We fit acoustic sensing to mobile robots. One customer's test robot must find where a sound comes from, using four microphones at the corners of a regular tetrahedron. At the spacing that gives good bearings, the array is too wide for the doors and shelves on site. We therefore need a powered folding frame for the four microphones, and a fixed frame of half the spacing for comparison. Each comes with a pipe stand for the bench.

Both are used indoors and dry. The robot's drives hum, and the microphones should not hear them through the mounting. The array must stay open or folded with its supply off. One microphone board is to be fitted and wired on the folding frame; the customer adds the rest. The fixed frame is only displayed on its stand, on a level floor. In use it is bolted to the robot.

The maker is a small prototype workshop with machining, sheet metal, printing, bonding and electronics benches, outside moulders, casters and platers, and the usual catalogue suppliers.

| Item | Target or limit |
|---|---|
| Volume | 1 set a year |
| Microphone spacing, all six edges | 508 mm folding, 254 mm fixed |
| Microphone's return after a fold | within 5 mm |
| Folded diameter | 350 mm at most |
| Time to fold or open | 15 s at most |
| Load at each microphone | 20 g board |
| Boards | 44.5 mm square, M3 holes on a 36 mm square |
| Drive supply | 12 V, 3.4 W |
| Stand pipe | 4 in schedule 40 plastic, 114.3 mm outside, 6 mm wall |
| Slope, folding frame on its stand | 10° |
| Mass of the whole set | 4.2 kg at most |
| Robot bracket, folding frame | three M4 screws on a 46 mm circle |
| Robot deck, fixed frame | M4: two rows 103 mm apart, four at 19 mm pitch; four on 51 × 76 mm |

## Design

**What the tetrahedron fixes**

An edge of 508 mm puts three microphones on a radius of 508/√3 = 293 mm and the fourth 415 mm above them. Folding only has to bring in the lower three, so the top one can stand on a fixed mast.

An arm with its board weighs about 0.12 kg, centred 143 mm from its hinge: 0.12 × 9.81 × 0.143 = 0.17 N m. That is a small load. Play, stray contact and noise matter more than strength. The worst load comes when somebody holds one arm while the drive runs.

**Folding three arms with one motor**

A geared motor at each root would need three drives kept in step within 3.4 W, and each would have to hold with its power off. I use one collar on the mast instead, with a strut to each arm, like an umbrella.

The arms fold upward. Folded down, an arm hinged at 52 mm radius would run into the pipe, whose radius is 57 mm. Hinges further out would clear it, but on the robot's bracket the folded arms would then hang some 250 mm below the hub, where the robot is.

The collar's pins lie at 37 mm radius, 123 mm above the arm hinges. Each strut meets its arm 88 mm out from the hinge and 27.5 mm above it, which makes the strut 140.5 mm between pins.

**Stopping short of dead centre**

Strut and arm pins come into line at 109.2 mm of collar travel. Past that point the collar can't bring an arm back. I stop at 106 mm, where the arms stand at 64.7°. The outermost edge is then the pod block's, at 52 + 223 cos 64.7° + 8.5 sin 64.7° = 155 mm radius, so the folded circle is 311 mm. With the play taken up it is about 320 mm.

The strut's lever about the arm hinge shrinks from 80 mm open to 30 mm folded. The price is that a few newtons pushed inward on a folded pod can bend the mast enough to take that arm to dead centre. It must then be pulled back by hand. This is still open: before release the folded arms need a stop of their own, or the slot must be shortened, for which the 350 mm limit leaves room.

**The drive inside the mast**

An actuator beside the mast would pull at least 26 mm off the axis of a 22 mm long collar. The collar would jam at a friction coefficient of about 0.42, which leaves little margin for plastic running dry on plastic. I put a 26 mm can-stack stepper between two lengths of mast. Its rotor is the nut, and the screw rises through the middle. A 3 mm pin joins the slider on the screw to the collar through a slot in one wall, and the slot's ends are the stops.

Lifting from open takes 3 × (0.17/0.080) × 0.68 = 4.3 N for the arms. Struts and collar bring it to about 7 N before friction. At the folded end the moment is a third of that, but so is the lever, and the force is much the same. The actuator is rated at 25 N.

At 8 mm/s a fold takes 106/8 = 13 s. With the motor off, 7 N on a 1.22 mm lead turns the rotor with at most 7 × 1.22/2π = 1.4 N mm, which thread friction and the motor's detent must hold. There is no encoder; the host counts steps from the lower stop.

**Hinges that don't rattle**

All nine hinges are stock 1/2 in plastic clevises with 12.65 mm pins. Their 1/2-20 threads also set the lengths. Half a turn of a strut's fork changes its length by 0.635 mm, or 0.45° at the arm, so each arm levels within a quarter of a degree.

Sideways play at the roots counts most, because the microphone is 241 mm out. The root pins are therefore a 0.05 mm press in the hub, and the forks turn on them. That leaves 0.05/24 × 241 = 0.5 mm, plus 0.2 mm of side gap. A 0.15 mm running fit in the 11.6 mm lug would add 3 mm each way. The strut hinges keep that fit, because the arms' weight takes up their play.

**Materials for one set a year**

No mould or die pays at this volume, so every mechanical piece is cut from stock or bought.

- **Hub, collar, masts and T block** are HDPE, milled or turned. The collar runs dry on the mast, and the mass limit needs plastic: the T block alone would be 0.9 kg in steel.
- **Arm and strut rods** are 12.7 mm ABS bar, the thread's own diameter. If one arm is held at its pod, the drive's 35 N peak bends the rod by 2.5 N m at the clamp. That is about 15 MPa at the screw pocket.
- **Clamps, pod blocks and pod plates** are acrylic, milled or laser cut. The plates are cemented to the blocks.
- **Mast flanges** are 2.5 mm S355, laser cut. Their ears see about 170 MPa from 600 N of screw force.

**Keeping the robot's hum out**

The hub floats on three 1/4 in bolts between soft polyurethane bushings. Each nut draws up solid on an aluminium sleeve, so the bushing's squeeze is always 0.4 mm in 3.4 mm and no bolt touches the hub. Each microphone plate also sits on 15 mm of bonded foam. The T-base has four such bolts.

**Standing on a pipe**

The mount plate is 2.5 mm stainless, laser cut and bent. Three 8 mm tips lie across the rim, and six legs reach 42 mm down the bore with 0.5 mm of play. Three M4 threads take the robot's bracket instead.

With the frame folded, the bare pipe would tip at about 9°. The folding frame's pipe therefore has a foot, a ring 200 mm across milled from 6 mm PVC sheet. It is bored to fit round the pipe and cemented there, flush with the pipe's end, so the frame stands no higher.

**The half-size frame**

A small copy of the hub would work, but its bores would lie at 120°. A T-shaped block has every bore square to its faces. Two side rods share one line, a front rod carries the third microphone, and a shaft 80 mm forward carries the fourth. Slotted strips slide 8 mm to set the spacing. With the capsule places chosen on the boards, the side microphones stand at 127 mm, the front one at 220 mm and the top one 207 mm up, which gives 254 mm edges.

**Wires, assembly and service**

Four motor leads run down the lower mast, and three signal leads run along the first arm and through its fork. Both end at keyed sockets on the mount plate, facing a window in the pipe. The other boards' leads are left to the customer.

1. Screw the lower mast to the hub, and bolt the hub to the mount plate.
2. Add the lower flange, actuator and slider, then lower the upper mast over them.
3. Slide on the collar. Hold it against a drift in the slider's second hole while the guide pin is pressed in.
4. Fit each arm and then its strut, levelling the arm before the next one goes on.
5. Fit the top pod, the board and the wires.

Clips free the strut pins for service. The guide pin stands 10 mm out of the collar, so it can be gripped.

**Check against the brief**

- **Spacing, 508 and 254 mm:** met as nominal sizes, with each capsule at its set place on the board.
- **Return within 5 mm:** to be tested. Play alone gives about 2.5 mm; the flex of the plastic mast adds to it.
- **Folded diameter, 350 mm:** met, 311 mm, or about 320 mm with play.
- **Fold time, 15 s:** met, 13 s.
- **20 g boards:** met, about 7 N before friction against 25 N.
- **12 V, 3.4 W:** met by the actuator's rating.
- **Holding with the supply off:** to be tested, once the folded arms are kept from dead centre.
- **10° slope:** met, 16°. On the bare pipe the open frame would be at its limit at about 10°. Folded with all boards, the centre of mass is some 345 mm up, which on the pipe's 57 mm radius tips at about 9°. The foot makes that radius 100 mm: atan(100/345) = 16°.
- **Mass, 4.2 kg:** to be weighed. The estimate is 3.7 to 3.9 kg, of which the foot is 0.18 kg, and still under 4.2 kg with every board fitted.
- **Pipe and boards:** met. Both pipes are 114.3 mm outside with a 6 mm wall, and the 44.5 mm microphone plates have M3 threads on a 36 mm square. On the fixed frame each board needs two 9.5 mm spacers, to clear the strip's screw heads. Eight are packed with the set.
- **Robot bracket and deck:** the hole patterns are met (three M4 threads on 46 mm; 4.5 mm holes in two rows 103 mm apart at 19 mm pitch, and on 51 × 76 mm), with conditions. The bracket must rise 42 mm to clear the legs, keep off the three nuts and leave the middle open for the screw's end. The fixed frame needs 12 mm spacers on the deck, because its bolts hang below the plate. Twelve are packed with the set, one for each screw. Its four screws on 51 × 76 mm need heads under 3 mm high, because the block overhangs them. The customer has yet to agree to these conditions.
- **Hum through the mounting:** to be tested.
- **Fixed frame on its stand:** it only lies on the pipe, with its weight well forward, so it is for a level floor as the brief allows. There it stays on: its centre of mass is about 31 mm forward of the bolts' middle, or 37 mm with four boards, and the plate bears on the rim out to 44.5 mm.
- **One board fitted and wired:** met as drawn, on the first arm with three leads to the signal socket.
- **One set a year:** met, with no tooling.

design.py (build123d, millimetres) builds the pieces and their assembly, and ends with product, the parts list, where each made piece names the folder of its shop programs. Its other words: bodies: what moves as one, the first standing still; joins: how the copies of a body hold; joints: a tree, each at 0 in the pose drawn; flexible: thin and springy; stops: copies that meet at the end of a range; loops: pins that close a linkage; couples: gears, screws, belts and cables; cables: drawn only; order: each copy with the way it comes from, and how far; show: about six seconds of the product at work; in_place: wound, tied or threaded where it sits; yearly: how many are made in a year; spec: the ratings, loads, sizes and flows of such a product; drives: what moves each axis; tools: tool points with their payload; unit: two parts of one bought reducer or screw. Part 1 of 2:

FILE: design.py
"""Folding tetrahedral microphone array and its fixed half-size T-base version, each on its pipe stand."""
import math

from build123d import *


LEAD_IN = 0.5  # chamfer on bores, seats and rod ends
CLEARANCE_HOLE = {2.5: 2.7, 3: 3.4}
PITCH = {2.5: 0.45, 3: 0.5, 4: 0.7}

# Stands: 4 in schedule 40 pipe
PIPE_D, PIPE_WALL = 114.3, 6
PIPE_H = 345
FOOT_D, FOOT_T = 200, 6  # on the folding frame's pipe, which would tip at 9 degrees without it
WINDOW_W, WINDOW_H = 56, 32  # in the rear wall, for the host's plugs and cables

# Floating bolts: 1/4-20 UNC, 1-3/4 in long in the hub and 1-1/2 in in the T-base
BOLT_D, BOLT_PITCH, BOLT_AF, BOLT_HEAD, BOLT_HOLE = 6.35, 1.27, 11.1, 4, 6.8
BOLT_L, TEE_BOLT_L, NUT_H = 44.5, 38.1, 8
BIG_WASHER_D, WIDE_WASHER_D, SMALL_WASHER_D, WASHER_HOLE, WASHER_T, WASHER_RIM = 27, 18.7, 15.9, 7.1, 1.5, 1
BUSH_D, BUSH_T = 26.5, 3  # flange, as fitted
BUSH_SQUEEZE, BUSH_NECK_D, BUSH_NECK_L = 0.4, 12.7, 7.5
BOLT_SLEEVE_D, BOLT_SLEEVE_HOLE = 9.5, 6.6  # the nut draws up solid on a metal sleeve, whose length sets the squeeze

# Hub and mount plate
ARM_ANGLES = (330, 210, 90)
BOLT_ANGLES = (30, 150, 270)
BOLT_R = 33
HUB_T, HUB_CORNER_R, HUB_LUG_R, HUB_FILLET = 19, 13, 64, 5
LUG_W, LUG_CORNER, LUG_EYE = 11.6, 1, 12.8
ROOT_R = 52
ROOT_EYE = 12.6  # the root pins are a light press in the hub and the forks turn on them, so the arms don't rattle sideways
SEAT_D, SEAT_DEPTH, TAIL_HOLE = 25.5, 10, 8  # lower mast's seat and the lead screw's way
HUB_SCREW_L, HUB_CBORE_D, HUB_CBORE_DEPTH = 16, 6, 3.5
STEEL_T, BEND_R, MOUNT_SIDE_R, LEG_W = 2.5, 2.5, 32, 29
# Each corner of the plate turns down into the pipe's bore as a pair of legs, which centre the frame and keep it from tipping off.
MOUNT_TIP_R, MOUNT_TIP_W, MOUNT_CORNER = 57, 8, 2  # a tip between the legs lies across the rim and keeps the forks off it
LEG_DEPTH, LEG_PLAY, LEG_LEAD_IN, LEG_RELIEF = 42, 0.5, 4, 1.5
LEG_GAP = MOUNT_TIP_W + 2 * STEEL_T
LEG_BEND_R = round(math.sqrt((PIPE_D / 2 - PIPE_WALL - LEG_PLAY) ** 2 - (LEG_W / 2) ** 2) - STEEL_T - BEND_R, 1)
MOUNT_HOLE = 26  # lets a key reach the hub screws
HOST_SCREW_R, HOST_SCREW_D = 23, 4  # three threads that fix and clock the plate on a host's bracket
BRACKET_ANGLE, BRACKET_W, BRACKET_DEPTH = 90, 32, LEG_DEPTH  # the plate's rear edge turns down and carries the sockets
SOCKET_SPACING, SOCKET_DROP, SOCKET_SCREWS, SOCKET_EAR, SOCKET_SCREW_L, SOCKET_PITCH = 18, 25, 22, 1.5, 4, 3
SOCKET_SIZE = (10, 15, 11)

# Heights on the folding frame count from the plane of the arm hinges
MOUNT_Z = -HUB_T / 2 - BUSH_T - WASHER_T - STEEL_T
HINGE_Z = PIPE_H - MOUNT_Z

# Mast: 1 in ground rod
MAST_D, LOWER_MAST_L, UPPER_MAST_L = 25.4, 89, 267.5
MAST_BORE, MAST_BORE_DEPTH, MAST_PILOT, MAST_TOP_BORE, TOP_SEAT_DEPTH = 13, 144, 12.7, 11, 25
MAST_SCREW_R, MAST_TAP_DEPTH, CSK_SCREW_L, CSK_D = 9.8, 9, 10, 5.6
FLANGE_SCREW_ANGLES, HUB_TAP_DEPTH = (45, 135, 225, 315), 12
PILOT_HOLE, RING_HOLE = 10.05, 13.1  # on the motor's pilots, and in the upper flange
SEAM_D, SEAM_DEPTH = 19, 0.3
LOWER_MAST_Z = HUB_T / 2 - SEAT_DEPTH
LOWER_FLANGE_Z = LOWER_MAST_Z + LOWER_MAST_L

# Actuator: 26 mm can-stack stepper, the rotor is the nut; its can is clamped between the two mast flanges
# The motor's pilot centres the lower flange and mast; a ring on its rear cap centres the upper ones.
# The two motor screws take 0.3 N m and no more: the nylon spacers give, and the can's rim is the seat.
CAN_D, CAN_H, CAN_FLANGE_T = 26.2, 12.7, 0.8
FLANGE_R, EAR_R, EAR_SPAN = 13.3, 4, 35
SPACER_D, SPACER_HOLE, SPACER_L, MOTOR_SCREW_L = 6.35, 2.9, CAN_H, 25
PILOT_D, PILOT_L, REAR_CAP_L, ROTOR_D = 10, 5, 2, 12
RING_D, RING_L, RING_LEAD_IN = 13.05, 8.5, 0.3  # a light press in the upper mast
SCREW_D, SCREW_L, SCREW_LEAD, STUD_L, JAM_NUT_H = 3.5, 140, 1.22, 7.5, 1.5
MOTOR_Z = LOWER_FLANGE_Z + STEEL_T
UPPER_FLANGE_Z = MOTOR_Z + CAN_FLANGE_T + CAN_H
UPPER_MAST_Z = UPPER_FLANGE_Z + STEEL_T
MAST_TOP = UPPER_MAST_Z + UPPER_MAST_L

# Collar, guide pin and inner slider
COLLAR_Z, COLLAR_T, COLLAR_BORE = 123, 22, 25.7
COLLAR_SIDE_R, COLLAR_FLAT_R, COLLAR_LUG_R, COLLAR_FILLET, STRUT_PIN_R = 18.5, 29.5, 52, 4.5, 37
GUIDE_ANGLE, GUIDE_Z, GUIDE_D, GUIDE_L, GUIDE_END_R = 150, 128.5, 3, 40, 39.5
GUIDE_RIDGE_D, GUIDE_HOLE, SLOT_W = 3.1, 3.1, 3.2  # the pin bites in the collar and floats in slider and slot
STROKE, FOLD, STRUT_SWING = 106, 64.7, 35.8  # 3.2 short of the linkage's dead centre, over four times its play
THRUST, PAYLOAD_KG = 25, 0.02  # newtons of the actuator, and one microphone board
SLIDER_D, SLIDER_L, SLIDER_Z, SLIDER_TAP_DEPTH = 12.8, 25, 115, 7
GUIDE_DEPTH, GUIDE_LEAD_IN = SLIDER_D / 2 + GUIDE_L - GUIDE_END_R, 1  # the pin stops on the floor of the slider's hole
# While the pin is pressed in, a 3 mm drift through the slot clocks the slider, and the collar is held up against the drift.
DRIFT_Z = COLLAR_Z + COLLAR_T / 2 + GUIDE_D / 2

# Clevis: stock 1/2 in plastic fork with a 1/2-20 UNF thread, headed pin and clip
FORK, FORK_GAP, FORK_DEPTH, FORK_TIP, FORK_CORNER = 24, 12, 24, 13.3, 8
CLEVIS_L, BOSS_D, BOSS_L, FORK_BEVEL = 48, 20, 18, 4
EYE_D, PIN_D, PIN_HEAD_D, PIN_HEAD_T, PIN_TAIL = 12.7, 12.65, 15, 1.8, 3.2
NUB_X, NUB_D, NUB_H = 43, 3, 1.3  # moulded pip under the boss
GROOVE_D, CLIP_D, CLIP_T, CLIP_GAP = 9, 18.5, 1.1, 0.3  # DIN 6799 size 9

# Arms and struts: 1/2 in ground rod, threaded 1/2-20 UNF
# An arm rod is set to the first half turn at or beyond CLAMP_R; half turns of its strut then level it within a quarter of a degree.
# Both of a strut's threads are right-handed, so it keeps its length if the rod works round.
ROD_D, ROD_PITCH, ROD_HOLE, ARM_ROD_L = 12.7, 1.27, 12.9, 201
ROD_ENGAGED, ROD_THREAD_L, FLAT_L, FLAT_DEPTH = 22, 25, 8, 0.6
POCKET_D, POCKET_DEPTH = 4.2, 2.5  # the clamp's screw stands in the arm rod, so neither can slide or turn
ARM_ROD_R = ROOT_R + CLEVIS_L - ROD_ENGAGED
CLAMP_R, CLAMP_L, BLOCK_W, CLAMP_BELOW, CLAMP_ABOVE, CLAMP_PIN_Z, CLAMP_TOP = 140, 22, 19, 16, 11, 27.5, 38
STRUT_L = math.hypot(CLAMP_R - STRUT_PIN_R, COLLAR_Z - CLAMP_PIN_Z)
STRUT_SLOPE = math.degrees(math.atan2(COLLAR_Z - CLAMP_PIN_Z, CLAMP_R - STRUT_PIN_R))
STRUT_ROD_L = round(STRUT_L - 2 * (CLEVIS_L - ROD_ENGAGED), 1)

# Pods: rod block, plate, foam and microphone plate, with a diagonal along the arm
MIC_SPACING, MIC_RISE = 508, 415
POD_R, POD, POD_CORNER, POD_HOLES = 270, 44.5, 0.5, 36
POD_PLATE_T, FOAM_T, MIC_PLATE_T, ADAPTER_T, ADAPTER_DEPTH = 3, 15, 6, 9, 7.5
BLOCK_L, BLOCK_INSET, BLOCK_BELOW, BLOCK_ABOVE = 26, 8, 8.5, 16
POD_SCREW_L = 10  # M3, from below into the rod
ARM_ROD_HOLES = [(POD_R - BLOCK_INSET - ARM_ROD_R, 3)]
FOAM_Z = BLOCK_ABOVE + POD_PLATE_T
TOP_ROD_L = FOAM_Z + MIC_RISE - ADAPTER_T + ADAPTER_DEPTH - MAST_TOP + TOP_SEAT_DEPTH
TOP_SET_ANGLE = 135  # two flats on the top rod clock the top pod

# Microphone board, perforated on a 0.1 in grid
BOARD_T, BOARD_LIFT, BOARD_HOLE, GRID, GRID_COUNT, GRID_HOLE = 1.6, 2, 3.2, 2.54, 15, 1
SLEEVE_D, SLEEVE_L, BOARD_SCREW_L = 4.8, 6.4, 16  # sleeves let the tall screws clamp the board
CAPSULE_D, CAPSULE_H, CAPSULE_LIFT, LEAD_D = 9.7, 6.5, 5, 0.6
CAPSULE_R = MIC_SPACING / math.sqrt(3) - POD_R
CAPSULE_PADS = ((5, -6), (6, -5))  # grid places of its two leads on an arm's board
# The top board takes its capsule in the middle, on the mast's axis. So does the T-base's front board;
# its other three take theirs 16.5 along the screws' diagonal, which spaces the side microphones 254 apart.
MIDDLE_PADS, DIAGONAL_PADS = ((0, 1), (-1, 1)), ((5, 4), (4, 5))
PLUG_PADS, LINK_PADS = ((-2, 6), (-1, 6), (0, 6)), ((-4, 5), (2, 3))
PLUG_H, PLUG_L = 3.8, 6.7  # side-entry JST EH socket at the board's edge

# T-base; its heights count from the plane of its rods
TEE_AT, TEE_YAW, TEE_PIPE_AT = (-431, 12), -1.5, (-424, 6)
TEE_W, TEE_DEEP, TEE_T, STEM_W, STEM_END, TEE_FILLET, TEE_CORNER = 83, 73, 16, 29, 107, 4.5, 1.5
TEE_BOLTS, TEE_PLATE, TEE_PLATE_T, TEE_PLATE_HOLE = (51, 38), (127, 89), 1.5, 4.5
TEE_SIDE_HOLES, TEE_END_HOLES = (103, 19), (51, 76)
SHAFT_Y, TEE_RISE, SIDE_POD_R, FRONT_POD_R, ROD_SCREW_R = 80, 207, 96, 210, 16
THIN_ROD_D, THIN_ROD_HOLE, THIN_BELOW, THIN_ABOVE = 9.5, 9.7, 7, 9
SHAFT_DEPTH, SIDE_ROD_R, FRONT_ROD_R = 12, 10, 92
STRIP_L, STRIP_W, STRIP_OFFSET, STRIP_SCREW_L = 76, 21, 9, 12
STRIP_TRAVEL = 8  # a strip slides inward on its slots to set its microphone's place
SENSOR_SCREWS, SENSOR_OFFSET, SENSOR_SCREW_L, SENSOR_ENGAGED = 51, 14.5, 16, 5  # long enough for a board on 3/8 in spacers, clear of the strip screws
TEE_Z = PIPE_H + TEE_PLATE_T + BUSH_T + TEE_T / 2
TEE_FOAM_Z = THIN_ABOVE + POD_PLATE_T
SHAFT_L = TEE_FOAM_Z + TEE_RISE - ADAPTER_T + ADAPTER_DEPTH - TEE_T / 2 + SHAFT_DEPTH
SIDE_ROD_L = SIDE_POD_R - BLOCK_INSET + BLOCK_L / 2 - SIDE_ROD_R
FRONT_ROD_L = FRONT_POD_R - BLOCK_INSET + BLOCK_L / 2 - FRONT_ROD_R
SIDE_ROD_HOLES = [(ROD_SCREW_R - SIDE_ROD_R, 2.5), (SIDE_ROD_L - BLOCK_L / 2, 3)]
FRONT_ROD_HOLES = [(FRONT_ROD_L - BLOCK_L / 2, 3)]
FRONT_SET_Y = (FRONT_ROD_R + STEM_END) / 2
STRIP_HOLES = [side * POD_HOLES / math.sqrt(2) for side in (-1, 1)]
SENSOR_HOLES = [SENSOR_OFFSET + side * SENSOR_SCREWS / 2 for side in (-1, 1)]

# Set screws
MAST_SET_L, CLAMP_SET_L, ADAPTER_SET_L, ADAPTER_SET_Z, STEM_SET_L = 6, 12, 16, 4, 8

# Leads, and the tape that holds them to the lower mast and to the first arm
MOTOR_WIRE_D, MIC_WIRE_D, LOOM_TILT = 0.9, 1.2, 30
TAPE_W, TAPE_T, TAPE_BULGE, TAPE_BULGE_R = 18, 0.3, 1.4, 4
TAPE_Z, TAPE_R = (26, 62), (105, 177, 209)

UP = (Align.CENTER, Align.CENTER, Align.MIN)
DOWN = (Align.CENTER, Align.CENTER, Align.MAX)


def polar(r, angle, z=0):
    return (r * math.cos(math.radians(angle)), r * math.sin(math.radians(angle)), z)


def grid_of(size):
    return [(i * size[0] / 2, j * size[1] / 2) for i in (-1, 1) for j in (-1, 1)]


def bore(at, way, d, depth, lead_in=0.0):
    """A flat-bottomed hole from a point on a face, with a 45 degree lead-in."""
    with Locations(Plane(at, z_dir=way)):
        Cylinder(d / 2, depth, align=UP, mode=Mode.SUBTRACT)
        if lead_in:
            Cone(d / 2 + lead_in, d / 2, lead_in, align=UP, mode=Mode.SUBTRACT)


def bore_through(at, way, d, depth):
    """A through hole with a lead-in at each mouth."""
    bore(at, way, d, depth, LEAD_IN)
    bore(Vector(at) + Vector(way) * depth, -Vector(way), d, depth / 2, LEAD_IN)


def countersunk(at, depth):
    """Down from a face, for an M2.5 screw."""
    bore(at, (0, 0, -1), CLEARANCE_HOLE[2.5], depth, (CSK_D - CLEARANCE_HOLE[2.5]) / 2)


def tapped_blind(at, way, d, depth):
    """A blind thread, with its tap drill four pitches deeper."""
    bore(at, way, d - PITCH[d], depth + 4 * PITCH[d])
    bore(at, way, d, depth)


def lug_eyes(r, z):
    """Mouth and direction of the pin hole in each of three lugs."""
    return [(Vector(polar(r, a, z)) + Vector(polar(LUG_W / 2, a + 90)), polar(1, a - 90)) for a in ARM_ANGLES]


def lobed(big, small, reach, angles):
    """A circle drawn out to smaller ones along its tangents."""
    lean = math.degrees(math.acos((big - small) / reach))
    with BuildSketch() as sketch:
        Circle(big)
        for a in angles:
            tip = Vector(polar(reach, a))
            Polygon((0, 0), polar(big, a - lean), tip + polar(small, a - lean), tip + polar(small, a + lean), polar(big, a + lean), align=None)
            with Locations(tip):
                Circle(small)
    return sketch.sketch


def add_lugs(sketch, side_r, lug_r, root_fillet):
    """Three hinge lugs on the sides of a triangle."""
    with PolarLocations(lug_r / 2, 3, ARM_ANGLES[0]):
        Rectangle(lug_r, LUG_W)
    for r, radius in ((side_r, root_fillet), (lug_r, LUG_CORNER)):
        fillet([v for v in sketch.vertices() if abs(math.hypot(v.X, v.Y) - math.hypot(r, LUG_W / 2)) < 0.01], radius)


def hub_outline():
    with BuildSketch() as sketch:
        RegularPolygon(BOLT_R + 2 * HUB_CORNER_R, 3, rotation=BOLT_ANGLES[0])
        fillet(sketch.vertices(), HUB_CORNER_R)
        add_lugs(sketch, BOLT_R / 2 + HUB_CORNER_R, HUB_LUG_R, HUB_FILLET)
    return sketch.sketch


def make_hub():
    with BuildPart() as hub:
        extrude(hub_outline(), HUB_T)
        bore((0, 0, HUB_T), (0, 0, -1), SEAT_D, SEAT_DEPTH, LEAD_IN)
        bore((0, 0, 0), (0, 0, 1), TAIL_HOLE, HUB_T)
        for a in BOLT_ANGLES:
            bore_through(polar(BOLT_R, a), (0, 0, 1), BUSH_NECK_D, HUB_T)
        for a in ARM_ANGLES:
            bore(polar(MAST_SCREW_R, a), (0, 0, 1), CLEARANCE_HOLE[3], HUB_T - SEAT_DEPTH)
            bore(polar(MAST_SCREW_R, a), (0, 0, 1), HUB_CBORE_D, HUB_CBORE_DEPTH)
        for at, way in lug_eyes(ROOT_R, HUB_T / 2):
            bore_through(at, way, ROOT_EYE, LUG_W)
    return hub.part


def collar_outline():
    with BuildSketch() as sketch:
        RegularPolygon(2 * COLLAR_SIDE_R, 3, rotation=BOLT_ANGLES[0])
        fillet(sketch.vertices(), LUG_CORNER)
        with PolarLocations(COLLAR_FLAT_R, 1, GUIDE_ANGLE):
            Rectangle(MAST_D, MAST_D, align=(Align.MIN, Align.CENTER), mode=Mode.SUBTRACT)
        add_lugs(sketch, COLLAR_SIDE_R, COLLAR_LUG_R, COLLAR_FILLET)
    return sketch.sketch


def make_collar():
    with BuildPart() as collar:
        extrude(collar_outline(), COLLAR_T)
        bore_through((0, 0, 0), (0, 0, 1), COLLAR_BORE, COLLAR_T)
        bore(polar(COLLAR_FLAT_R, GUIDE_ANGLE, COLLAR_T / 2 + GUIDE_Z - COLLAR_Z), polar(-1, GUIDE_ANGLE), GUIDE_D, COLLAR_FLAT_R, LEAD_IN)
        for at, way in lug_eyes(STRUT_PIN_R, COLLAR_T / 2):
            bore_through(at, way, LUG_EYE, LUG_W)
    return collar.part


def rod(d, length):
    with BuildPart() as bar:
        Cylinder(d / 2, length, align=UP)
        chamfer(bar.edges().filter_by(GeomType.CIRCLE), LEAD_IN)
    return bar.part


def make_lower_mast():
    with BuildPart() as mast:
        add(rod(MAST_D, LOWER_MAST_L))
        bore_through((0, 0, 0), (0, 0, 1), PILOT_HOLE, LOWER_MAST_L)
        for a in ARM_ANGLES:
            tapped_blind(polar(MAST_SCREW_R, a), (0, 0, 1), 3, HUB_TAP_DEPTH)
        for a in FLANGE_SCREW_ANGLES:
            tapped_blind(polar(MAST_SCREW_R, a, LOWER_MAST_L), (0, 0, -1), 2.5, MAST_TAP_DEPTH)
    return mast.part


def slot_ends():
    """Heights on the upper mast of the slot's two end centres; the guide pin stops on these ends."""
    play = (SLOT_W - GUIDE_D) / 2
    return GUIDE_Z - UPPER_MAST_Z + play, GUIDE_Z - UPPER_MAST_Z + STROKE - play


def mast_set_screw():
    """Mouth and direction of its thread in the upper mast."""
    angle = TOP_SET_ANGLE - GUIDE_ANGLE
    return polar(MAST_D / 2, angle, UPPER_MAST_L - TOP_SEAT_DEPTH / 2), polar(-1, angle)


def make_upper_mast():
    low, high = slot_ends()
    with BuildPart() as mast:
        add(rod(MAST_D, UPPER_MAST_L))
        bore((0, 0, 0), (0, 0, 1), MAST_TOP_BORE, UPPER_MAST_L)
        bore((0, 0, 0), (0, 0, 1), MAST_PILOT, MAST_BORE_DEPTH + 1)
        with Locations((0, 0, MAST_BORE_DEPTH + 1)):
            Cone(MAST_PILOT / 2, 0, 0.3 * MAST_PILOT, align=UP, mode=Mode.SUBTRACT)
        bore((0, 0, 0), (0, 0, 1), MAST_BORE, MAST_BORE_DEPTH, LEAD_IN)
        bore((0, 0, UPPER_MAST_L), (0, 0, -1), ROD_HOLE, TOP_SEAT_DEPTH, SEAM_DEPTH + LEAD_IN)
        bore((0, 0, UPPER_MAST_L), (0, 0, -1), SEAM_D, SEAM_DEPTH)
        with BuildSketch(Plane.YZ):  # the guide pin's track
            with Locations((0, (low + high) / 2)):
                SlotCenterToCenter(high - low, SLOT_W, rotation=90)
        extrude(amount=MAST_D, mode=Mode.SUBTRACT)
        bore(*mast_set_screw(), 3, MAST_D / 2)
        for a in FLANGE_SCREW_ANGLES:
            tapped_blind(polar(MAST_SCREW_R, a - GUIDE_ANGLE), (0, 0, 1), 2.5, MAST_TAP_DEPTH)
    return mast.part


def flange_outline():
    return lobed(FLANGE_R, EAR_R, EAR_SPAN / 2, (0, 180))


def mast_flange(centre_hole, ear_hole):
    """Joins a mast to the actuator; its countersunk face lies toward the motor."""
    with BuildPart() as flange:
        extrude(flange_outline(), STEEL_T)
        Hole(centre_hole / 2)
        with GridLocations(EAR_SPAN, 0, 2, 1):
            Hole(ear_hole / 2)
        for a in FLANGE_SCREW_ANGLES:
            countersunk(polar(MAST_SCREW_R, a, STEEL_T), STEEL_T)
    return flange.part


def make_lower_flange():
    return mast_flange(PILOT_HOLE, 2.5)


def make_upper_flange():
    return mast_flange(RING_HOLE, CLEARANCE_HOLE[2.5])


def make_pilot_ring():
    with BuildPart() as ring:
        add(tube(RING_D, PILOT_HOLE, RING_L))
        chamfer(ring.edges().filter_by(GeomType.CIRCLE), RING_LEAD_IN)
    return ring.part


def make_inner_slider():
    with BuildPart() as slider:
        add(rod(SLIDER_D, SLIDER_L))
        tapped_blind((0, 0, 0), (0, 0, 1), 3, SLIDER_TAP_DEPTH)
        bore((SLIDER_D / 2, 0, GUIDE_Z - SLIDER_Z), (-1, 0, 0), GUIDE_HOLE, GUIDE_DEPTH, GUIDE_LEAD_IN)
        bore((SLIDER_D / 2, 0, DRIFT_Z - SLIDER_Z), (-1, 0, 0), GUIDE_HOLE, GUIDE_DEPTH, LEAD_IN)
    return slider.part


def tapped_rod(d, length, holes):
    """With threads right through along X: (distance from the inner end, size)."""
    with BuildPart() as bar:
        add(rod(d, length))
        for z, size in holes:
            bore((d / 2, 0, z), (-1, 0, 0), size, d)
    return bar.part


def make_arm_rod():
    with BuildPart() as arm:
        add(tapped_rod(ROD_D, ARM_ROD_L, ARM_ROD_HOLES))
        seat = (ROD_D / 2, 0, CLAMP_R - ARM_ROD_R)
        with Locations(seat):  # spot face and pocket for the clamp's screw
            Box(2 * FLAT_DEPTH, ROD_D, FLAT_L, mode=Mode.SUBTRACT)
        bore(seat, (-1, 0, 0), POCKET_D, POCKET_DEPTH)
    return arm.part


def make_strut_rod():
    return rod(ROD_D, STRUT_ROD_L)


def top_rod_flats():
    """Heights of the set screws of the mast and of the top adapter."""
    return TOP_SEAT_DEPTH / 2, TOP_ROD_L - ADAPTER_DEPTH + ADAPTER_SET_Z


def make_top_rod():
    with BuildPart() as top:
        add(rod(ROD_D, TOP_ROD_L))
        with Locations([(ROD_D / 2, 0, z) for z in top_rod_flats()]):
            Box(2 * FLAT_DEPTH, ROD_D, FLAT_L, mode=Mode.SUBTRACT)
    return top.part


def make_centre_shaft():
    return rod(ROD_D, SHAFT_L)


def make_side_rod():
    return tapped_rod(THIN_ROD_D, SIDE_ROD_L, SIDE_ROD_HOLES)


def make_front_rod():
    return tapped_rod(THIN_ROD_D, FRONT_ROD_L, FRONT_ROD_HOLES)


def make_strut_clamp():
    with BuildPart() as clamp:
        with Locations((0, 0, -CLAMP_BELOW)):
            Box(CLAMP_L, BLOCK_W, CLAMP_BELOW + CLAMP_ABOVE, align=UP)
        Box(CLAMP_L, LUG_W, CLAMP_TOP, align=UP)
        bore_through((-CLAMP_L / 2, 0, 0), (1, 0, 0), ROD_HOLE, CLAMP_L)
        bore_through((0, -LUG_W / 2, CLAMP_PIN_Z), (0, 1, 0), LUG_EYE, LUG_W)
        bore((0, 0, -CLAMP_BELOW), (0, 0, 1), 4, CLAMP_BELOW)
    return clamp.part


def rod_block(hole, below, above):
    with BuildPart() as block:
        with Locations((0, 0, -below)):
            Box(BLOCK_L, BLOCK_W, below + above, align=UP)
        bore_through((-BLOCK_L / 2, 0, 0), (1, 0, 0), hole, BLOCK_L)
        bore((0, 0, -below), (0, 0, 1), CLEARANCE_HOLE[3], below)
    return block.part


def make_rod_block():
    return rod_block(ROD_HOLE, BLOCK_BELOW, BLOCK_ABOVE)


def make_small_rod_block():
    return rod_block(THIN_ROD_HOLE, THIN_BELOW, THIN_ABOVE)


def pod_outline():
    with BuildSketch() as sketch:
        RectangleRounded(POD, POD, POD_CORNER)
    return sketch.sketch


def make_pod_plate():
    with BuildPart() as plate:
        extrude(pod_outline(), POD_PLATE_T)
    return plate.part


def make_foam_pad():
    with BuildPart() as pad:
        extrude(pod_outline(), FOAM_T)
    return pad.part


def make_microphone_plate():
    with BuildPart() as plate:
        extrude(pod_outline(), MIC_PLATE_T)
        with GridLocations(POD_HOLES, POD_HOLES, 2, 2):
            Hole(3 / 2)
    return plate.part


def make_top_adapter():
    with BuildPart() as adapter:
        extrude(pod_outline(), ADAPTER_T)
        bore((0, 0, 0), (0, 0, 1), ROD_HOLE, ADAPTER_DEPTH, LEAD_IN)
        bore((POD / 2, 0, ADAPTER_SET_Z), (-1, 0, 0), 4, POD / 2)  # set screw
    return adapter.part


def grid_places():
    """The board's perforations, in grid steps from its middle; the corners stay whole for the screws."""
    last = GRID_COUNT // 2
    steps = range(-last, last + 1)
    return [(i, j) for i in steps for j in steps if min(abs(i), abs(j)) < last - 1]


def make_microphone_board():
    with BuildPart() as board:
        with BuildSketch():
            Rectangle(POD, POD)
            with GridLocations(POD_HOLES, POD_HOLES, 2, 2):
                Circle(BOARD_HOLE / 2, mode=Mode.SUBTRACT)
            with Locations([(i * GRID, j * GRID) for i, j in grid_places()]):
                Circle(GRID_HOLE / 2, mode=Mode.SUBTRACT)
        extrude(amount=BOARD_T)
    return board.part


def mount_outline():
    """The part of the plate that stays flat."""
    outward = (Align.MIN, Align.CENTER)
    with BuildSketch() as sketch:
        RegularPolygon(2 * MOUNT_SIDE_R, 3, rotation=BOLT_ANGLES[0])
        RegularPolygon(2 * LEG_BEND_R, 3, rotation=ARM_ANGLES[0], mode=Mode.INTERSECT)
        with PolarLocations(0, 3, BOLT_ANGLES[0]):
            Rectangle(LEG_BEND_R, LEG_W, align=outward)
        with PolarLocations(LEG_BEND_R - LEG_RELIEF, 3, BOLT_ANGLES[0]):
            Rectangle(LEG_W, LEG_GAP, align=outward, mode=Mode.SUBTRACT)
        with PolarLocations(0, 3, BOLT_ANGLES[0]):
            RectangleRounded(MOUNT_TIP_R, MOUNT_TIP_W, MOUNT_CORNER, align=outward)
    return sketch.sketch


def turned_down(width, depth, corner, gap=0):
    """A flap of the mount plate that begins at x = 0 and bends down; a gap parts it in two."""
    outside = BEND_R + STEEL_T
    with BuildPart() as flap:
        with BuildSketch(Plane.XZ), Locations((0, -BEND_R)):
            Circle(outside)
            Circle(BEND_R, mode=Mode.SUBTRACT)
            Rectangle(outside, outside, align=Align.MIN, mode=Mode.INTERSECT)
            with Locations((BEND_R, 0)):
                Rectangle(STEEL_T, depth - BEND_R, align=(Align.MIN, Align.MAX))
        extrude(amount=width / 2, both=True)
        chamfer(flap.edges().filter_by(Axis.X).group_by(Axis.Z)[0], corner)
        if gap:
            Box(4 * outside, gap, 4 * depth, mode=Mode.SUBTRACT)
    return flap.part


def socket_seats():
    """On the bracket's outer face, the motor's socket and the signal's: X points to the leads, Z into the bracket."""
    face = Vector(polar(MOUNT_SIDE_R + BEND_R + STEEL_T, BRACKET_ANGLE, -SOCKET_DROP))
    sides = [Vector(polar(side, BRACKET_ANGLE + 90)) for side in (1, -1)]
    return [Plane(face + side * SOCKET_SPACING / 2, x_dir=side, z_dir=polar(-1, BRACKET_ANGLE)) for side in sides]


def socket_screws():
    return [seat.shift_origin(seat.origin + seat.y_dir * side * SOCKET_SCREWS / 2) for seat in socket_seats() for side in (-1, 1)]


def make_mount_plate():
    legs, bracket = turned_down(LEG_W, LEG_DEPTH, LEG_LEAD_IN, LEG_GAP), turned_down(BRACKET_W, BRACKET_DEPTH, MOUNT_CORNER)
    with BuildPart() as plate:
        extrude(mount_outline(), STEEL_T)
        Hole(MOUNT_HOLE / 2)
        with PolarLocations(BOLT_R, 3, BOLT_ANGLES[0]):
            Hole(BOLT_HOLE / 2)
        with PolarLocations(HOST_SCREW_R, 3, ARM_ANGLES[0]):
            Hole(HOST_SCREW_D / 2)
        with PolarLocations(LEG_BEND_R, 3, BOLT_ANGLES[0]):
            add(legs)
        with PolarLocations(MOUNT_SIDE_R, 1, BRACKET_ANGLE):
            add(bracket)
        for at in socket_screws():
            bore(at.origin, at.z_dir, 2.5, STEEL_T)
    return plate.part


def make_stand_pipe():
    with BuildPart() as pipe:
        add(tube(PIPE_D, PIPE_D - 2 * PIPE_WALL, PIPE_H))
        with BuildSketch(Plane.XZ), Locations((0, PIPE_H - SOCKET_DROP)):
            SlotOverall(WINDOW_W, WINDOW_H)
        extrude(amount=-PIPE_D, mode=Mode.SUBTRACT)
    return pipe.part


def make_stand_foot():
    """Bored to fit round its own pipe and cemented there, flush with the pipe's end."""
    return tube(FOOT_D, PIPE_D, FOOT_T)


def tee_outline():
    with BuildSketch() as sketch:
        Rectangle(TEE_W, TEE_DEEP)
        Rectangle(STEM_W, STEM_END, align=(Align.CENTER, Align.MAX))
        corners = [v for v in sketch.vertices() if abs(v.X) > STEM_W or v.Y < -TEE_DEEP]
        fillet(corners, TEE_CORNER)
        fillet([v for v in sketch.vertices() if abs(v.X) < STEM_W and abs(v.Y + TEE_DEEP / 2) < 0.01], TEE_FILLET)
    return sketch.sketch


def make_t_block():
    with BuildPart() as block:
        extrude(tee_outline(), TEE_T / 2, both=True)
        for x, y in grid_of(TEE_BOLTS):
            bore_through((x, y, -TEE_T / 2), (0, 0, 1), BUSH_NECK_D, TEE_T)
        bore((0, -SHAFT_Y, TEE_T / 2), (0, 0, -1), ROD_HOLE, SHAFT_DEPTH, LEAD_IN)
        bore((STEM_W / 2, -SHAFT_Y, (TEE_T - SHAFT_DEPTH) / 2), (-1, 0, 0), 4, STEM_W / 2)
        bore((0, -STEM_END, 0), (0, 1, 0), THIN_ROD_HOLE, STEM_END - FRONT_ROD_R, LEAD_IN)
        bore((-STEM_W / 2, -FRONT_SET_Y, 0), (1, 0, 0), 4, STEM_W / 2)
        for side in (-1, 1):
            bore((side * TEE_W / 2, 0, 0), (-side, 0, 0), THIN_ROD_HOLE, TEE_W / 2 - SIDE_ROD_R, LEAD_IN)
            countersunk((side * ROD_SCREW_R, 0, TEE_T / 2), TEE_T / 2)
    return block.part


def tee_plate_outline():
    with BuildSketch() as sketch:
        RectangleRounded(*TEE_PLATE, LUG_CORNER)
    return sketch.sketch


def tee_plate_holes():
    return [(at.position.X, at.position.Y) for at in GridLocations(*TEE_SIDE_HOLES, 2, 4)] + grid_of(TEE_END_HOLES)


def make_t_plate():
    with BuildPart() as plate:
        extrude(tee_plate_outline(), TEE_PLATE_T)
        with GridLocations(*TEE_BOLTS, 2, 2):
            Hole(BOLT_HOLE / 2)
        with Locations(tee_plate_holes()):
            Hole(TEE_PLATE_HOLE / 2)
    return plate.part


def strip_outline():
    with BuildSketch() as sketch, Locations((STRIP_OFFSET, 0)):
        RectangleRounded(STRIP_L, STRIP_W, POD_CORNER)
    return sketch.sketch


def make_top_strip():
    with BuildPart() as strip:
        extrude(strip_outline(), MIC_PLATE_T)
        with BuildSketch(), Locations([(x + STRIP_TRAVEL / 2, 0) for x in STRIP_HOLES]):
            SlotCenterToCenter(STRIP_TRAVEL, CLEARANCE_HOLE[3])
        extrude(amount=MIC_PLATE_T, mode=Mode.SUBTRACT)
        with Locations([(x, 0) for x in SENSOR_HOLES]):
            Hole(2.5 / 2)
    return strip.part


# Bought parts


def tube(outside, inside, length):
    with BuildPart() as ring:
        Cylinder(outside / 2, length, align=UP)
        Hole(inside / 2)
    return ring.part


def hex_socket(af, top, depth):
    with BuildSketch(Plane.XY.offset(top)) as socket:
        RegularPolygon(af / 2, 6, major_radius=False)
    extrude(socket.sketch, -depth, mode=Mode.SUBTRACT)


def cap_screw(d, length):  # ISO 4762
    head, af = {2.5: (4.5, 2), 3: (5.5, 2.5)}[d]
    with BuildPart() as screw:
        Cylinder(head / 2, d, align=UP)
        chamfer(screw.edges().sort_by(Axis.Z)[-1], d / 10)
        Cylinder(d / 2, length, align=DOWN)
        hex_socket(af, d, 0.55 * d)
    return screw.part


def make_countersunk_screw():  # ISO 10642 M2.5
    with BuildPart() as screw:
        Cone(2.5 / 2, CSK_D / 2, (CSK_D - 2.5) / 2, align=DOWN)
        Cylinder(2.5 / 2, CSK_SCREW_L, align=DOWN)
        hex_socket(1.5, 0, 1.1)
    return screw.part


def make_pod_screw():  # ISO 7045 M3
    head_d, head_h = 5.6, 2.4
    with BuildPart() as screw:
        Cylinder(head_d / 2, head_h, align=UP)
        fillet(screw.edges().sort_by(Axis.Z)[-1], head_h / 2)
        Cylinder(3 / 2, POD_SCREW_L, align=DOWN)
        with BuildSketch(Plane.XY.offset(head_h)), PolarLocations(0, 2, angular_range=180):
            Rectangle(3, 0.7)
        extrude(amount=-1.5, mode=Mode.SUBTRACT)
    return screw.part


def make_guide_pin():  # ISO 8742; the ridges beside its three grooves stand to 3.25, and are drawn as one band
    with BuildPart() as pin:
        add(rod(GUIDE_D, GUIDE_L))
        with Locations((0, 0, GUIDE_L / 2)):
            Cylinder(GUIDE_RIDGE_D / 2, GUIDE_L / 3)
            with PolarLocations(GUIDE_D / 2, 3):
                Box(0.4, 0.4, GUIDE_L / 3, rotation=(0, 0, 45), mode=Mode.SUBTRACT)
    return pin.part


def set_screw(d, length):  # ISO 4026
    with BuildPart() as screw:
        Cylinder(d / 2, length, align=DOWN)
        chamfer(screw.edges().sort_by(Axis.Z)[0], 0.12 * d)
        hex_socket(d / 2, 0, 0.58 * d)
    return screw.part


def hexagon(af, height):
    """A hexagon whose top corners are turned off."""
    with BuildPart() as head:
        with BuildSketch():
            RegularPolygon(af / 2, 6, major_radius=False)
        extrude(amount=height)
        Cone(0.48 * af + 1.7 * height, 0.48 * af, height, align=UP, mode=Mode.INTERSECT)
    return head.part


def nut(d, af, height):
    with BuildPart() as body:
        add(hexagon(af, height))
        Hole(d / 2)
    return body.part


def hex_bolt(length):
    with BuildPart() as bolt:
        add(hexagon(BOLT_AF, BOLT_HEAD))
        Cylinder(BOLT_D / 2, length, align=DOWN)
        chamfer(bolt.edges().sort_by(Axis.Z)[0], LEAD_IN)
    return bolt.part


def make_large_washer():
    with BuildPart() as washer:
        Cylinder(BIG_WASHER_D / 2, WASHER_T, align=UP)
        fillet(washer.edges().sort_by(Axis.Z)[-1], WASHER_RIM)
        Hole(WASHER_HOLE / 2)
    return washer.part


def bolt_sleeve(block):
    return tube(BOLT_SLEEVE_D, BOLT_SLEEVE_HOLE, block + 2 * BUSH_T)


def make_bushing():
    with BuildPart() as bush:
        Cylinder(BUSH_D / 2, BUSH_T + BUSH_SQUEEZE, align=UP)
        fillet(bush.edges().filter_by(GeomType.CIRCLE), 1)
        Cylinder(BUSH_NECK_D / 2, BUSH_NECK_L, align=DOWN)
        Hole(BOLT_SLEEVE_D / 2 + 0.025)
    return bush.part


def make_clevis():
    """The eye lies on Y at the origin, the threaded boss along +X."""
    half, shoulder = FORK / 2, CLEVIS_L - BOSS_L
    with BuildPart() as clevis:
        with BuildSketch(Plane.XZ):
            with BuildLine():
                Polyline((-FORK_CORNER, half), (CLEVIS_L, half), (CLEVIS_L, -half), (-FORK_CORNER, -half))
                ThreePointArc((-FORK_CORNER, -half), (-FORK_TIP, 0), (-FORK_CORNER, half))
            make_face()
        extrude(amount=half, both=True)
        corner = half * math.sqrt(2) - 0.7
        with BuildSketch():
            Polygon((-FORK_TIP - 1, 0), (CLEVIS_L, 0), (CLEVIS_L, BOSS_D / 2 - LEAD_IN), (CLEVIS_L - LEAD_IN, BOSS_D / 2), (shoulder, BOSS_D / 2),
                    (shoulder - FORK_BEVEL, corner), (1 - FORK_CORNER, corner), (-FORK_TIP - 1, half - 3), align=None)
        revolve(axis=Axis.X, mode=Mode.INTERSECT)
        with BuildSketch():
            RectangleRounded(2 * FORK_DEPTH, FORK_GAP, 2)
        extrude(amount=FORK, both=True, mode=Mode.SUBTRACT)
        bore_through((0, -half, 0), (0, 1, 0), EYE_D, FORK)
        with Locations((NUB_X, 0, 0)):
            Cylinder(NUB_D / 2, BOSS_D / 2 + NUB_H, align=DOWN)
        bore((CLEVIS_L, 0, 0), (-1, 0, 0), ROD_D, CLEVIS_L - FORK_DEPTH - 0.5)
    return clevis.part


def make_clevis_pin():
    """Along Z, with the fork's middle at the origin."""
    with BuildPart() as pin:
        with Locations((0, 0, FORK / 2)):
            Cylinder(PIN_HEAD_D / 2, PIN_HEAD_T, align=UP)
            Cylinder(PIN_D / 2, FORK + PIN_TAIL, align=DOWN)
        rims = pin.edges().filter_by(GeomType.CIRCLE).sort_by(Axis.Z)
        chamfer([rims[0], rims[-1]], LEAD_IN)
        with BuildSketch(Plane.XY.offset(-FORK / 2 - CLIP_GAP)):
            Circle(PIN_D)
            Circle(GROOVE_D / 2, mode=Mode.SUBTRACT)
        extrude(amount=-CLIP_T - 0.05, mode=Mode.SUBTRACT)
    return pin.part


def make_pin_clip():
    with BuildPart() as clip:
        with BuildSketch():
            Circle(CLIP_D / 2)
            Circle(GROOVE_D / 2, mode=Mode.SUBTRACT)
            Rectangle(CLIP_D, 0.85 * GROOVE_D, align=(Align.MIN, Align.CENTER), mode=Mode.SUBTRACT)
        extrude(amount=CLIP_T)
    return clip.part


def make_motor():
    with BuildPart() as motor:
        extrude(flange_outline(), CAN_FLANGE_T)
        with Locations((0, 0, CAN_FLANGE_T)):
            Cylinder(CAN_D / 2, CAN_H, align=UP)
        with Locations((0, 0, -PILOT_L)):  # pilot and rear bearing cap
            Cylinder(PILOT_D / 2, PILOT_L + CAN_FLANGE_T + CAN_H + REAR_CAP_L, align=UP)
        rims = motor.edges().filter_by(GeomType.CIRCLE).sort_by(Axis.Z)
        chamfer([rims[0], rims[-1]], LEAD_IN)
        with Locations((0, -CAN_D / 2, CAN_FLANGE_T + CAN_H / 2)):  # lead outlet
            Box(6, 2, 6)
        bore((0, 0, CAN_FLANGE_T), (0, 0, 1), ROTOR_D + 0.1, CAN_H - 1)
        Hole(SCREW_D / 2 + 0.1)
        with GridLocations(EAR_SPAN, 0, 2, 1):
            Hole(CLEARANCE_HOLE[3] / 2)
    return motor.part


def make_rotor_nut():
    return tube(ROTOR_D, SCREW_D + 0.05, CAN_H - 1.1)


def make_lead_screw():
    with BuildPart() as screw:
        Cylinder(SCREW_D / 2, SCREW_L, align=DOWN)
        chamfer(screw.edges().sort_by(Axis.Z)[0], LEAD_IN)
        Cylinder(3 / 2, STUD_L, align=UP)
    return screw.part


def tape_band(d):
    """Two turns round a rod and over the leads on its -Y side."""
    reach = d / 2 + TAPE_BULGE - TAPE_BULGE_R
    with BuildPart() as band:
        extrude(lobed(d / 2 + TAPE_T, TAPE_BULGE_R + TAPE_T, reach, (270,)), TAPE_W)
        extrude(lobed(d / 2, TAPE_BULGE_R, reach, (270,)), TAPE_W, mode=Mode.SUBTRACT)
    return band.part


def base_socket(ways):
    """Stands on the mount plate's bracket: leads enter from +X, the host's keyed plug from -Z."""
    deep, wide, high = SOCKET_SIZE
    with BuildPart() as socket:
        with BuildSketch():
            SlotCenterToCenter(SOCKET_SCREWS, 6, rotation=90)
        extrude(amount=-SOCKET_EAR)
        Box(deep, wide, high, align=DOWN)
        with Locations((0, 0, -high)):
            Box(deep / 2, SOCKET_PITCH * ways + 0.5, high / 2, align=UP, mode=Mode.SUBTRACT)
            Box(deep - 2, 2, high / 2, align=UP, mode=Mode.SUBTRACT)
            with Locations((0, 0, 1)), GridLocations(0, SOCKET_PITCH, 1, ways):
                Box(0.6, 0.6, high / 2, align=UP)
        with GridLocations(0, SOCKET_SCREWS, 1, 2):
            Hole(CLEARANCE_HOLE[2.5] / 2)
    return socket.part


def make_capsule():
    """Electret capsule on its two leads, in the board's coordinates."""
    with BuildPart() as capsule:
        with Locations(polar(CAPSULE_R, -45, BOARD_T + CAPSULE_LIFT)):
            Cylinder(CAPSULE_D / 2, CAPSULE_H, align=UP)
        fillet(capsule.edges().sort_by(Axis.Z)[-1], 0.6)
        bore(polar(CAPSULE_R, -45, BOARD_T + CAPSULE_LIFT + CAPSULE_H), (0, 0, -1), CAPSULE_D - 2, 0.2)
        with Locations([(i * GRID, j * GRID, -0.8) for i, j in CAPSULE_PADS]):
            Cylinder(LEAD_D / 2, BOARD_T + CAPSULE_LIFT + 1, align=UP)
    return capsule.part


# Places
FRAME = Pos(0, 0, HINGE_Z)
TEE = Pos(*TEE_AT, TEE_Z) * Rot(0, 0, TEE_YAW)
FLIP, ALONG_X, DIAMOND = Rot(180, 0, 0), Rot(0, 90, 0), Rot(0, 0, 45)
ARMS = [FRAME * Rot(0, 0, a) for a in ARM_ANGLES]
STRUTS = [arm * Pos(STRUT_PIN_R, 0, COLLAR_Z) * Rot(0, STRUT_SLOPE, 0) for arm in ARMS]
EYES = [arm * Pos(ROOT_R, 0, 0) for arm in ARMS] + STRUTS + [strut * Pos(STRUT_L, 0, 0) * Rot(0, 180, 0) for strut in STRUTS]
FORKS = EYES[:6] + [eye * FLIP for eye in EYES[6:]]
GUIDE = FRAME * Rot(0, 0, GUIDE_ANGLE)
TEE_ARMS = [TEE * Rot(0, 0, a) for a in (0, 180, 270)]
BLOCKS = [arm * Pos(POD_R - BLOCK_INSET, 0, 0) for arm in ARMS]
TEE_BLOCKS = [arm * Pos(r - BLOCK_INSET, 0, 0) for arm, r in zip(TEE_ARMS, (SIDE_POD_R, SIDE_POD_R, FRONT_POD_R))]
ARM_PODS = [block * Pos(BLOCK_INSET, 0, FOAM_Z) for block in BLOCKS] + [block * Pos(BLOCK_INSET, 0, TEE_FOAM_Z) for block in TEE_BLOCKS]
TOP_PODS = [FRAME * Pos(0, 0, FOAM_Z + MIC_RISE), TEE_ARMS[2] * Pos(SHAFT_Y, 0, TEE_FOAM_Z + TEE_RISE)]
PODS = ARM_PODS + TOP_PODS
ADAPTERS = [pod * Pos(0, 0, -ADAPTER_T) * Rot(0, 0, a) for pod, a in zip(TOP_PODS, (TOP_SET_ANGLE, TOP_SET_ANGLE + 90))]
STRIPS = [pod * Pos(0, 0, FOAM_T + MIC_PLATE_T) for pod in ARM_PODS[3:] + TOP_PODS[1:]]
BOARD = PODS[0] * Pos(0, 0, FOAM_T + MIC_PLATE_T + BOARD_LIFT) * DIAMOND
BOARD_SCREWS = [BOARD * Pos(side * POD_HOLES / 2, side * POD_HOLES / 2, 0) for side in (-1, 1)]
BOLTS = [(FRAME * Pos(polar(BOLT_R, a)), HUB_T / 2, WASHER_T + STEEL_T) for a in BOLT_ANGLES] + [(TEE * Pos(x, y, 0), TEE_T / 2, TEE_PLATE_T) for x, y in grid_of(TEE_BOLTS)]
EARS = [FRAME * Pos(side * EAR_SPAN / 2, 0, 0) for side in (-1, 1)]
MOUNT, TOP_ROD = FRAME * Pos(0, 0, MOUNT_Z), FRAME * Pos(0, 0, MAST_TOP - TOP_SEAT_DEPTH) * Rot(0, 0, TOP_SET_ANGLE)
SOCKETS = [MOUNT * seat.location for seat in socket_seats()]
LOOM = ARMS[0] * Rot(-LOOM_TILT, 0, 0)
FLAT_R = ROD_D / 2 - FLAT_DEPTH

if __name__ == "__main__":
    pipe, clevis, pin, clip = make_stand_pipe(), make_clevis(), make_clevis_pin(), make_pin_clip()
    arm_rod, strut_rod, side_rod, clamp = make_arm_rod(), make_strut_rod(), make_side_rod(), make_strut_clamp()
    block, small_block, adapter, strip = make_rod_block(), make_small_rod_block(), make_top_adapter(), make_top_strip()
    pod_plate, foam, mic_plate = make_pod_plate(), make_foam_pad(), make_microphone_plate()
    bolt, tee_bolt, bushing, lock_nut = hex_bolt(BOLT_L), hex_bolt(TEE_BOLT_L), make_bushing(), nut(BOLT_D, BOLT_AF, NUT_H)

    big_washer, wide_washer, small_washer = make_large_washer(), tube(WIDE_WASHER_D, WASHER_HOLE, WASHER_T), tube(SMALL_WASHER_D, WASHER_HOLE, WASHER_T)
    hub_sleeve, tee_sleeve = bolt_sleeve(HUB_T), bolt_sleeve(TEE_T)
    spacer, mast_tape, arm_tape = tube(SPACER_D, SPACER_HOLE, SPACER_L), tape_band(MAST_D), tape_band(ROD_D)
    board_spacer, sleeve = tube(SPACER_D, BOARD_HOLE, BOARD_LIFT), tube(SLEEVE_D, BOARD_HOLE, SLEEVE_L)
    hub_screw, motor_screw, socket_screw = cap_screw(3, HUB_SCREW_L), cap_screw(2.5, MOTOR_SCREW_L), cap_screw(2.5, SOCKET_SCREW_L)
    board_screw, strip_screw, sensor_screw = cap_screw(3, BOARD_SCREW_L), cap_screw(3, STRIP_SCREW_L), cap_screw(2.5, SENSOR_SCREW_L)
    sunk_screw, pod_screw = make_countersunk_screw(), make_pod_screw()
    clamp_set, adapter_set, stem_set = (set_screw(4, length) for length in (CLAMP_SET_L, ADAPTER_SET_L, STEM_SET_L))

    assembly = Compound(children=[
        *[Pos(x, y, 0) * pipe for x, y in ((0, 0), TEE_PIPE_AT)],  # Stand pipe
        Pos(0, 0, 0) * make_stand_foot(),  # Stand foot-1
        MOUNT * make_mount_plate(),  # Mount plate-1
        FRAME * Pos(0, 0, -HUB_T / 2) * make_hub(),  # Hub-1
        FRAME * Pos(0, 0, LOWER_MAST_Z) * make_lower_mast(),  # Lower mast-1
        *[FRAME * Pos(polar(MAST_SCREW_R, a, HUB_CBORE_DEPTH - HUB_T / 2)) * FLIP * hub_screw for a in ARM_ANGLES],  # Hub screw
        FRAME * Pos(0, 0, LOWER_FLANGE_Z) * make_lower_flange(),  # Lower flange-1
        FRAME * Pos(0, 0, UPPER_MAST_Z) * FLIP * make_upper_flange(),  # Upper flange-1
        *[FRAME * Pos(polar(MAST_SCREW_R, a, MOTOR_Z)) * sunk_screw for a in FLANGE_SCREW_ANGLES],  # Flange screw
        *[FRAME * Pos(polar(MAST_SCREW_R, a, UPPER_FLANGE_Z)) * FLIP * sunk_screw for a in FLANGE_SCREW_ANGLES],  # Flange screw
        FRAME * Pos(0, 0, MOTOR_Z) * make_motor(),  # Stepper motor-1
        FRAME * Pos(0, 0, MOTOR_Z + CAN_FLANGE_T + 0.05) * make_rotor_nut(),  # Rotor nut-1
        FRAME * Pos(0, 0, SLIDER_Z - JAM_NUT_H) * make_lead_screw(),  # Lead screw-1
        FRAME * Pos(0, 0, SLIDER_Z - JAM_NUT_H) * nut(3, 5.5, JAM_NUT_H),  # Jam nut-1
        FRAME * Pos(0, 0, UPPER_FLANGE_Z) * make_pilot_ring(),  # Pilot ring-1
        GUIDE * Pos(0, 0, SLIDER_Z) * make_inner_slider(),  # Inner slider-1
        *[ear * Pos(0, 0, MOTOR_Z + CAN_FLANGE_T) * spacer for ear in EARS],  # Motor spacer
        *[ear * Pos(0, 0, UPPER_MAST_Z) * motor_screw for ear in EARS],  # Motor screw
        GUIDE * Pos(0, 0, UPPER_MAST_Z) * make_upper_mast(),  # Upper mast-1
        FRAME * Pos(0, 0, COLLAR_Z - COLLAR_T / 2) * make_collar(),  # Collar-1
        GUIDE * Pos(GUIDE_END_R - GUIDE_L, 0, GUIDE_Z) * ALONG_X * make_guide_pin(),  # Guide pin-1
        TOP_ROD * make_top_rod(),  # Top rod-1
        *[FRAME * Pos(0, 0, z) * mast_tape for z in TAPE_Z],  # Tape band
        *[LOOM * Pos(r, 0, 0) * ALONG_X * Rot(0, 0, -90) * arm_tape for r in TAPE_R],  # Arm tape band
        SOCKETS[0] * base_socket(4),  # Motor socket-1
        SOCKETS[1] * base_socket(3),  # Signal socket-1
        *[MOUNT * at.location * Pos(0, 0, -SOCKET_EAR) * FLIP * socket_screw for at in socket_screws()],  # Socket screw
        *[fork * clevis for fork in FORKS],  # Clevis
        *[eye * Rot(-90, 0, 0) * pin for eye in EYES],  # Clevis pin
        *[eye * Rot(-90, 0, 0) * Pos(0, 0, -FORK / 2 - CLIP_GAP - CLIP_T) * Rot(0, 0, -90) * clip for eye in EYES],  # Pin clip
        *[arm * Pos(ARM_ROD_R, 0, 0) * ALONG_X * arm_rod for arm in ARMS],  # Arm rod
        *[strut * Pos((STRUT_L - STRUT_ROD_L) / 2, 0, 0) * ALONG_X * strut_rod for strut in STRUTS],  # Strut rod
        *[arm * Pos(CLAMP_R, 0, 0) * clamp for arm in ARMS],  # Strut clamp
        *[arm * Pos(CLAMP_R, 0, POCKET_DEPTH - ROD_D / 2 - CLAMP_SET_L) * FLIP * clamp_set for arm in ARMS],  # Clamp set screw
        *[at * block for at in BLOCKS],  # Rod block
        *[at * small_block for at in TEE_BLOCKS],  # Small rod block
        *[at * Pos(0, 0, -BLOCK_BELOW) * FLIP * pod_screw for at in BLOCKS],  # Pod screw
        *[at * Pos(0, 0, -THIN_BELOW) * FLIP * pod_screw for at in TEE_BLOCKS],  # Pod screw
        TOP_ROD * Pos(FLAT_R + MAST_SET_L, 0, TOP_SEAT_DEPTH / 2) * ALONG_X * set_screw(3, MAST_SET_L),  # Mast set screw-1
        *[pod * Pos(0, 0, -POD_PLATE_T) * DIAMOND * pod_plate for pod in ARM_PODS],  # Pod plate
        *[at * adapter for at in ADAPTERS],  # Top adapter
        *[at * Pos(r + ADAPTER_SET_L, 0, ADAPTER_SET_Z) * ALONG_X * adapter_set for at, r in zip(ADAPTERS, (FLAT_R, ROD_D / 2))],  # Adapter set screw
        *[pod * DIAMOND * foam for pod in PODS],  # Foam pad
        *[pod * Pos(0, 0, FOAM_T) * DIAMOND * mic_plate for pod in PODS],  # Microphone plate
        BOARD * make_microphone_board(),  # Microphone board-1
        BOARD * make_capsule(),  # Microphone capsule-1
        *[at * Pos(0, 0, -BOARD_LIFT) * board_spacer for at in BOARD_SCREWS],  # Board spacer
        *[at * Pos(0, 0, BOARD_T) * sleeve for at in BOARD_SCREWS],  # Screw sleeve
        *[at * Pos(0, 0, BOARD_T + SLEEVE_L) * board_screw for at in BOARD_SCREWS],  # Board screw
        *[at * Pos(0, 0, half) * bushing for at, half, plate in BOLTS],  # Bushing
        *[at * Pos(0, 0, -half) * FLIP * bushing for at, half, plate in BOLTS],  # Bushing
        *[at * Pos(0, 0, half + BUSH_T) * big_washer for at, half, plate in BOLTS],  # Large washer
        *[at * Pos(0, 0, -half - BUSH_T) * FLIP * big_washer for at, half, plate in BOLTS[:3]],  # Large washer
        *[at * Pos(0, 0, -half - BUSH_T) * hub_sleeve for at, half, plate in BOLTS[:3]],  # Bolt sleeve
        *[at * Pos(0, 0, -half - BUSH_T) * tee_sleeve for at, half, plate in BOLTS[3:]],  # T-base bolt sleeve
        *[at * Pos(0, 0, -half - BUSH_T - plate - WASHER_T) * small_washer for at, half, plate in BOLTS],  # Small washer
        *[at * Pos(0, 0, half + BUSH_T + WASHER_T) * small_washer for at, half, plate in BOLTS[:3]],  # Small washer
        *[at * Pos(0, 0, half + BUSH_T + WASHER_T) * wide_washer for at, half, plate in BOLTS[3:]],  # Wide washer
        *[at * Pos(0, 0, half + BUSH_T + 2 * WASHER_T) * bolt for at, half, plate in BOLTS[:3]],  # Base bolt
        *[at * Pos(0, 0, half + BUSH_T + 2 * WASHER_T) * tee_bolt for at, half, plate in BOLTS[3:]],  # T-base bolt
        *[at * Pos(0, 0, -half - BUSH_T - plate - WASHER_T) * FLIP * lock_nut for at, half, plate in BOLTS],  # Lock nut
        TEE * Pos(0, 0, PIPE_H - TEE_Z) * make_t_plate(),  # T plate-1
        TEE * make_t_block(),  # T block-1
        TEE * Pos(0, -SHAFT_Y, TEE_T / 2 - SHAFT_DEPTH) * make_centre_shaft(),  # Centre shaft-1
        *[arm * Pos(SIDE_ROD_R, 0, 0) * ALONG_X * side_rod for arm in TEE_ARMS[:2]],  # Side rod
        TEE_ARMS[2] * Pos(FRONT_ROD_R, 0, 0) * ALONG_X * make_front_rod(),  # Front rod-1
        TEE * Pos(ROD_D / 2 + STEM_SET_L, -SHAFT_Y, (TEE_T - SHAFT_DEPTH) / 2) * ALONG_X * stem_set,  # Stem set screw-1
        TEE_ARMS[1] * Pos(THIN_ROD_D / 2 + STEM_SET_L, FRONT_SET_Y, 0) * ALONG_X * stem_set,  # Stem set screw-2
        *[arm * Pos(ROD_SCREW_R, 0, TEE_T / 2) * sunk_screw for arm in TEE_ARMS[:2]],  # Rod screw
        *[at * strip for at in STRIPS],  # Top strip
        *[at * Pos(x, 0, MIC_PLATE_T) * strip_screw for at in STRIPS for x in STRIP_HOLES],  # Strip screw
        *[at * Pos(x, 0, MIC_PLATE_T - SENSOR_ENGAGED + SENSOR_SCREW_L) * sensor_screw for at in STRIPS for x in SENSOR_HOLES],  # Sensor screw
    ])


def copies(name, *numbers):
    return [f"{name}-{n}" for n in numbers]


def point(place, x=0, y=0, z=0):
    return [round(v, 3) for v in (place * Pos(x, y, z)).position]


def way(place, x=0, y=0, z=0):
    return [round(v, 6) for v in (place * Pos(x, y, z)).position - place.position]


def put(names, source=None, travel=40):
    step = {"put": [names] if isinstance(names, str) else names}
    return step | {"from": source, "travel": travel} if source else step


def made(name, material, finish, **more):
    return {name: {"folder": name.lower().replace(" ", "_"), "material": material, "finish": finish, **more}}


def thread(male, d, pitch, start, end):
    return [{"male": male, "d": d, "pitch": pitch, "from": start, "to": end}]


ABOVE, BELOW = [0, 0, 1], [0, 0, -1]


def floating_bolts(numbers, bolt, sleeve, head_washers, *below):
    """Steps that bolt a block to its plate through the bushings and their sleeves."""
    lower, own = [n + len(BOLTS) for n in numbers], range(1, len(numbers) + 1)
    bolts, sleeves = (copies(name, *own) for name in (bolt, sleeve))
    return [put(copies("Bushing", *numbers), ABOVE), put(copies("Bushing", *lower), BELOW), put(sleeves, ABOVE),
            put(copies("Large washer", *numbers), ABOVE), put(head_washers, ABOVE), put(bolts, ABOVE, 50),
            *(put(names, BELOW, 60) for names in below), put(copies("Small washer", *numbers), BELOW), put(copies("Lock nut", *numbers), BELOW)]


def pod_steps(n):
    return [put(f"Foam pad-{n}", ABOVE), put(f"Microphone plate-{n}", ABOVE)]


def hinge_steps(n):
    return [put(f"Clevis pin-{n}", way(EYES[n - 1], y=1), 32), put(f"Pin clip-{n}", way(EYES[n - 1], z=-1), 16)]


def arm_steps(n):
    out = way(ARMS[n - 1], x=1)
    return [{"group": f"arm {n}", "steps": [
        put(f"Clevis-{n}"), put(f"Arm rod-{n}", out),
        put(f"Strut clamp-{n}", out, 160), put(f"Clamp set screw-{n}", BELOW),
        put(f"Rod block-{n}", out), put(f"Pod screw-{n}", BELOW), put(f"Pod plate-{n}", ABOVE), *pod_steps(n)]},
        put(f"@arm {n}", out), *hinge_steps(n)]


def strut_steps(n):
    strut = STRUTS[n - 1]
    return [{"group": f"strut {n}", "steps": [put(f"Strut rod-{n}"), put(f"Clevis-{n + 3}", way(strut, x=-1)), put(f"Clevis-{n + 6}", way(strut, x=1))]},
            put(f"@strut {n}", way(strut, z=1), 45), *hinge_steps(n + 3), *hinge_steps(n + 6)]
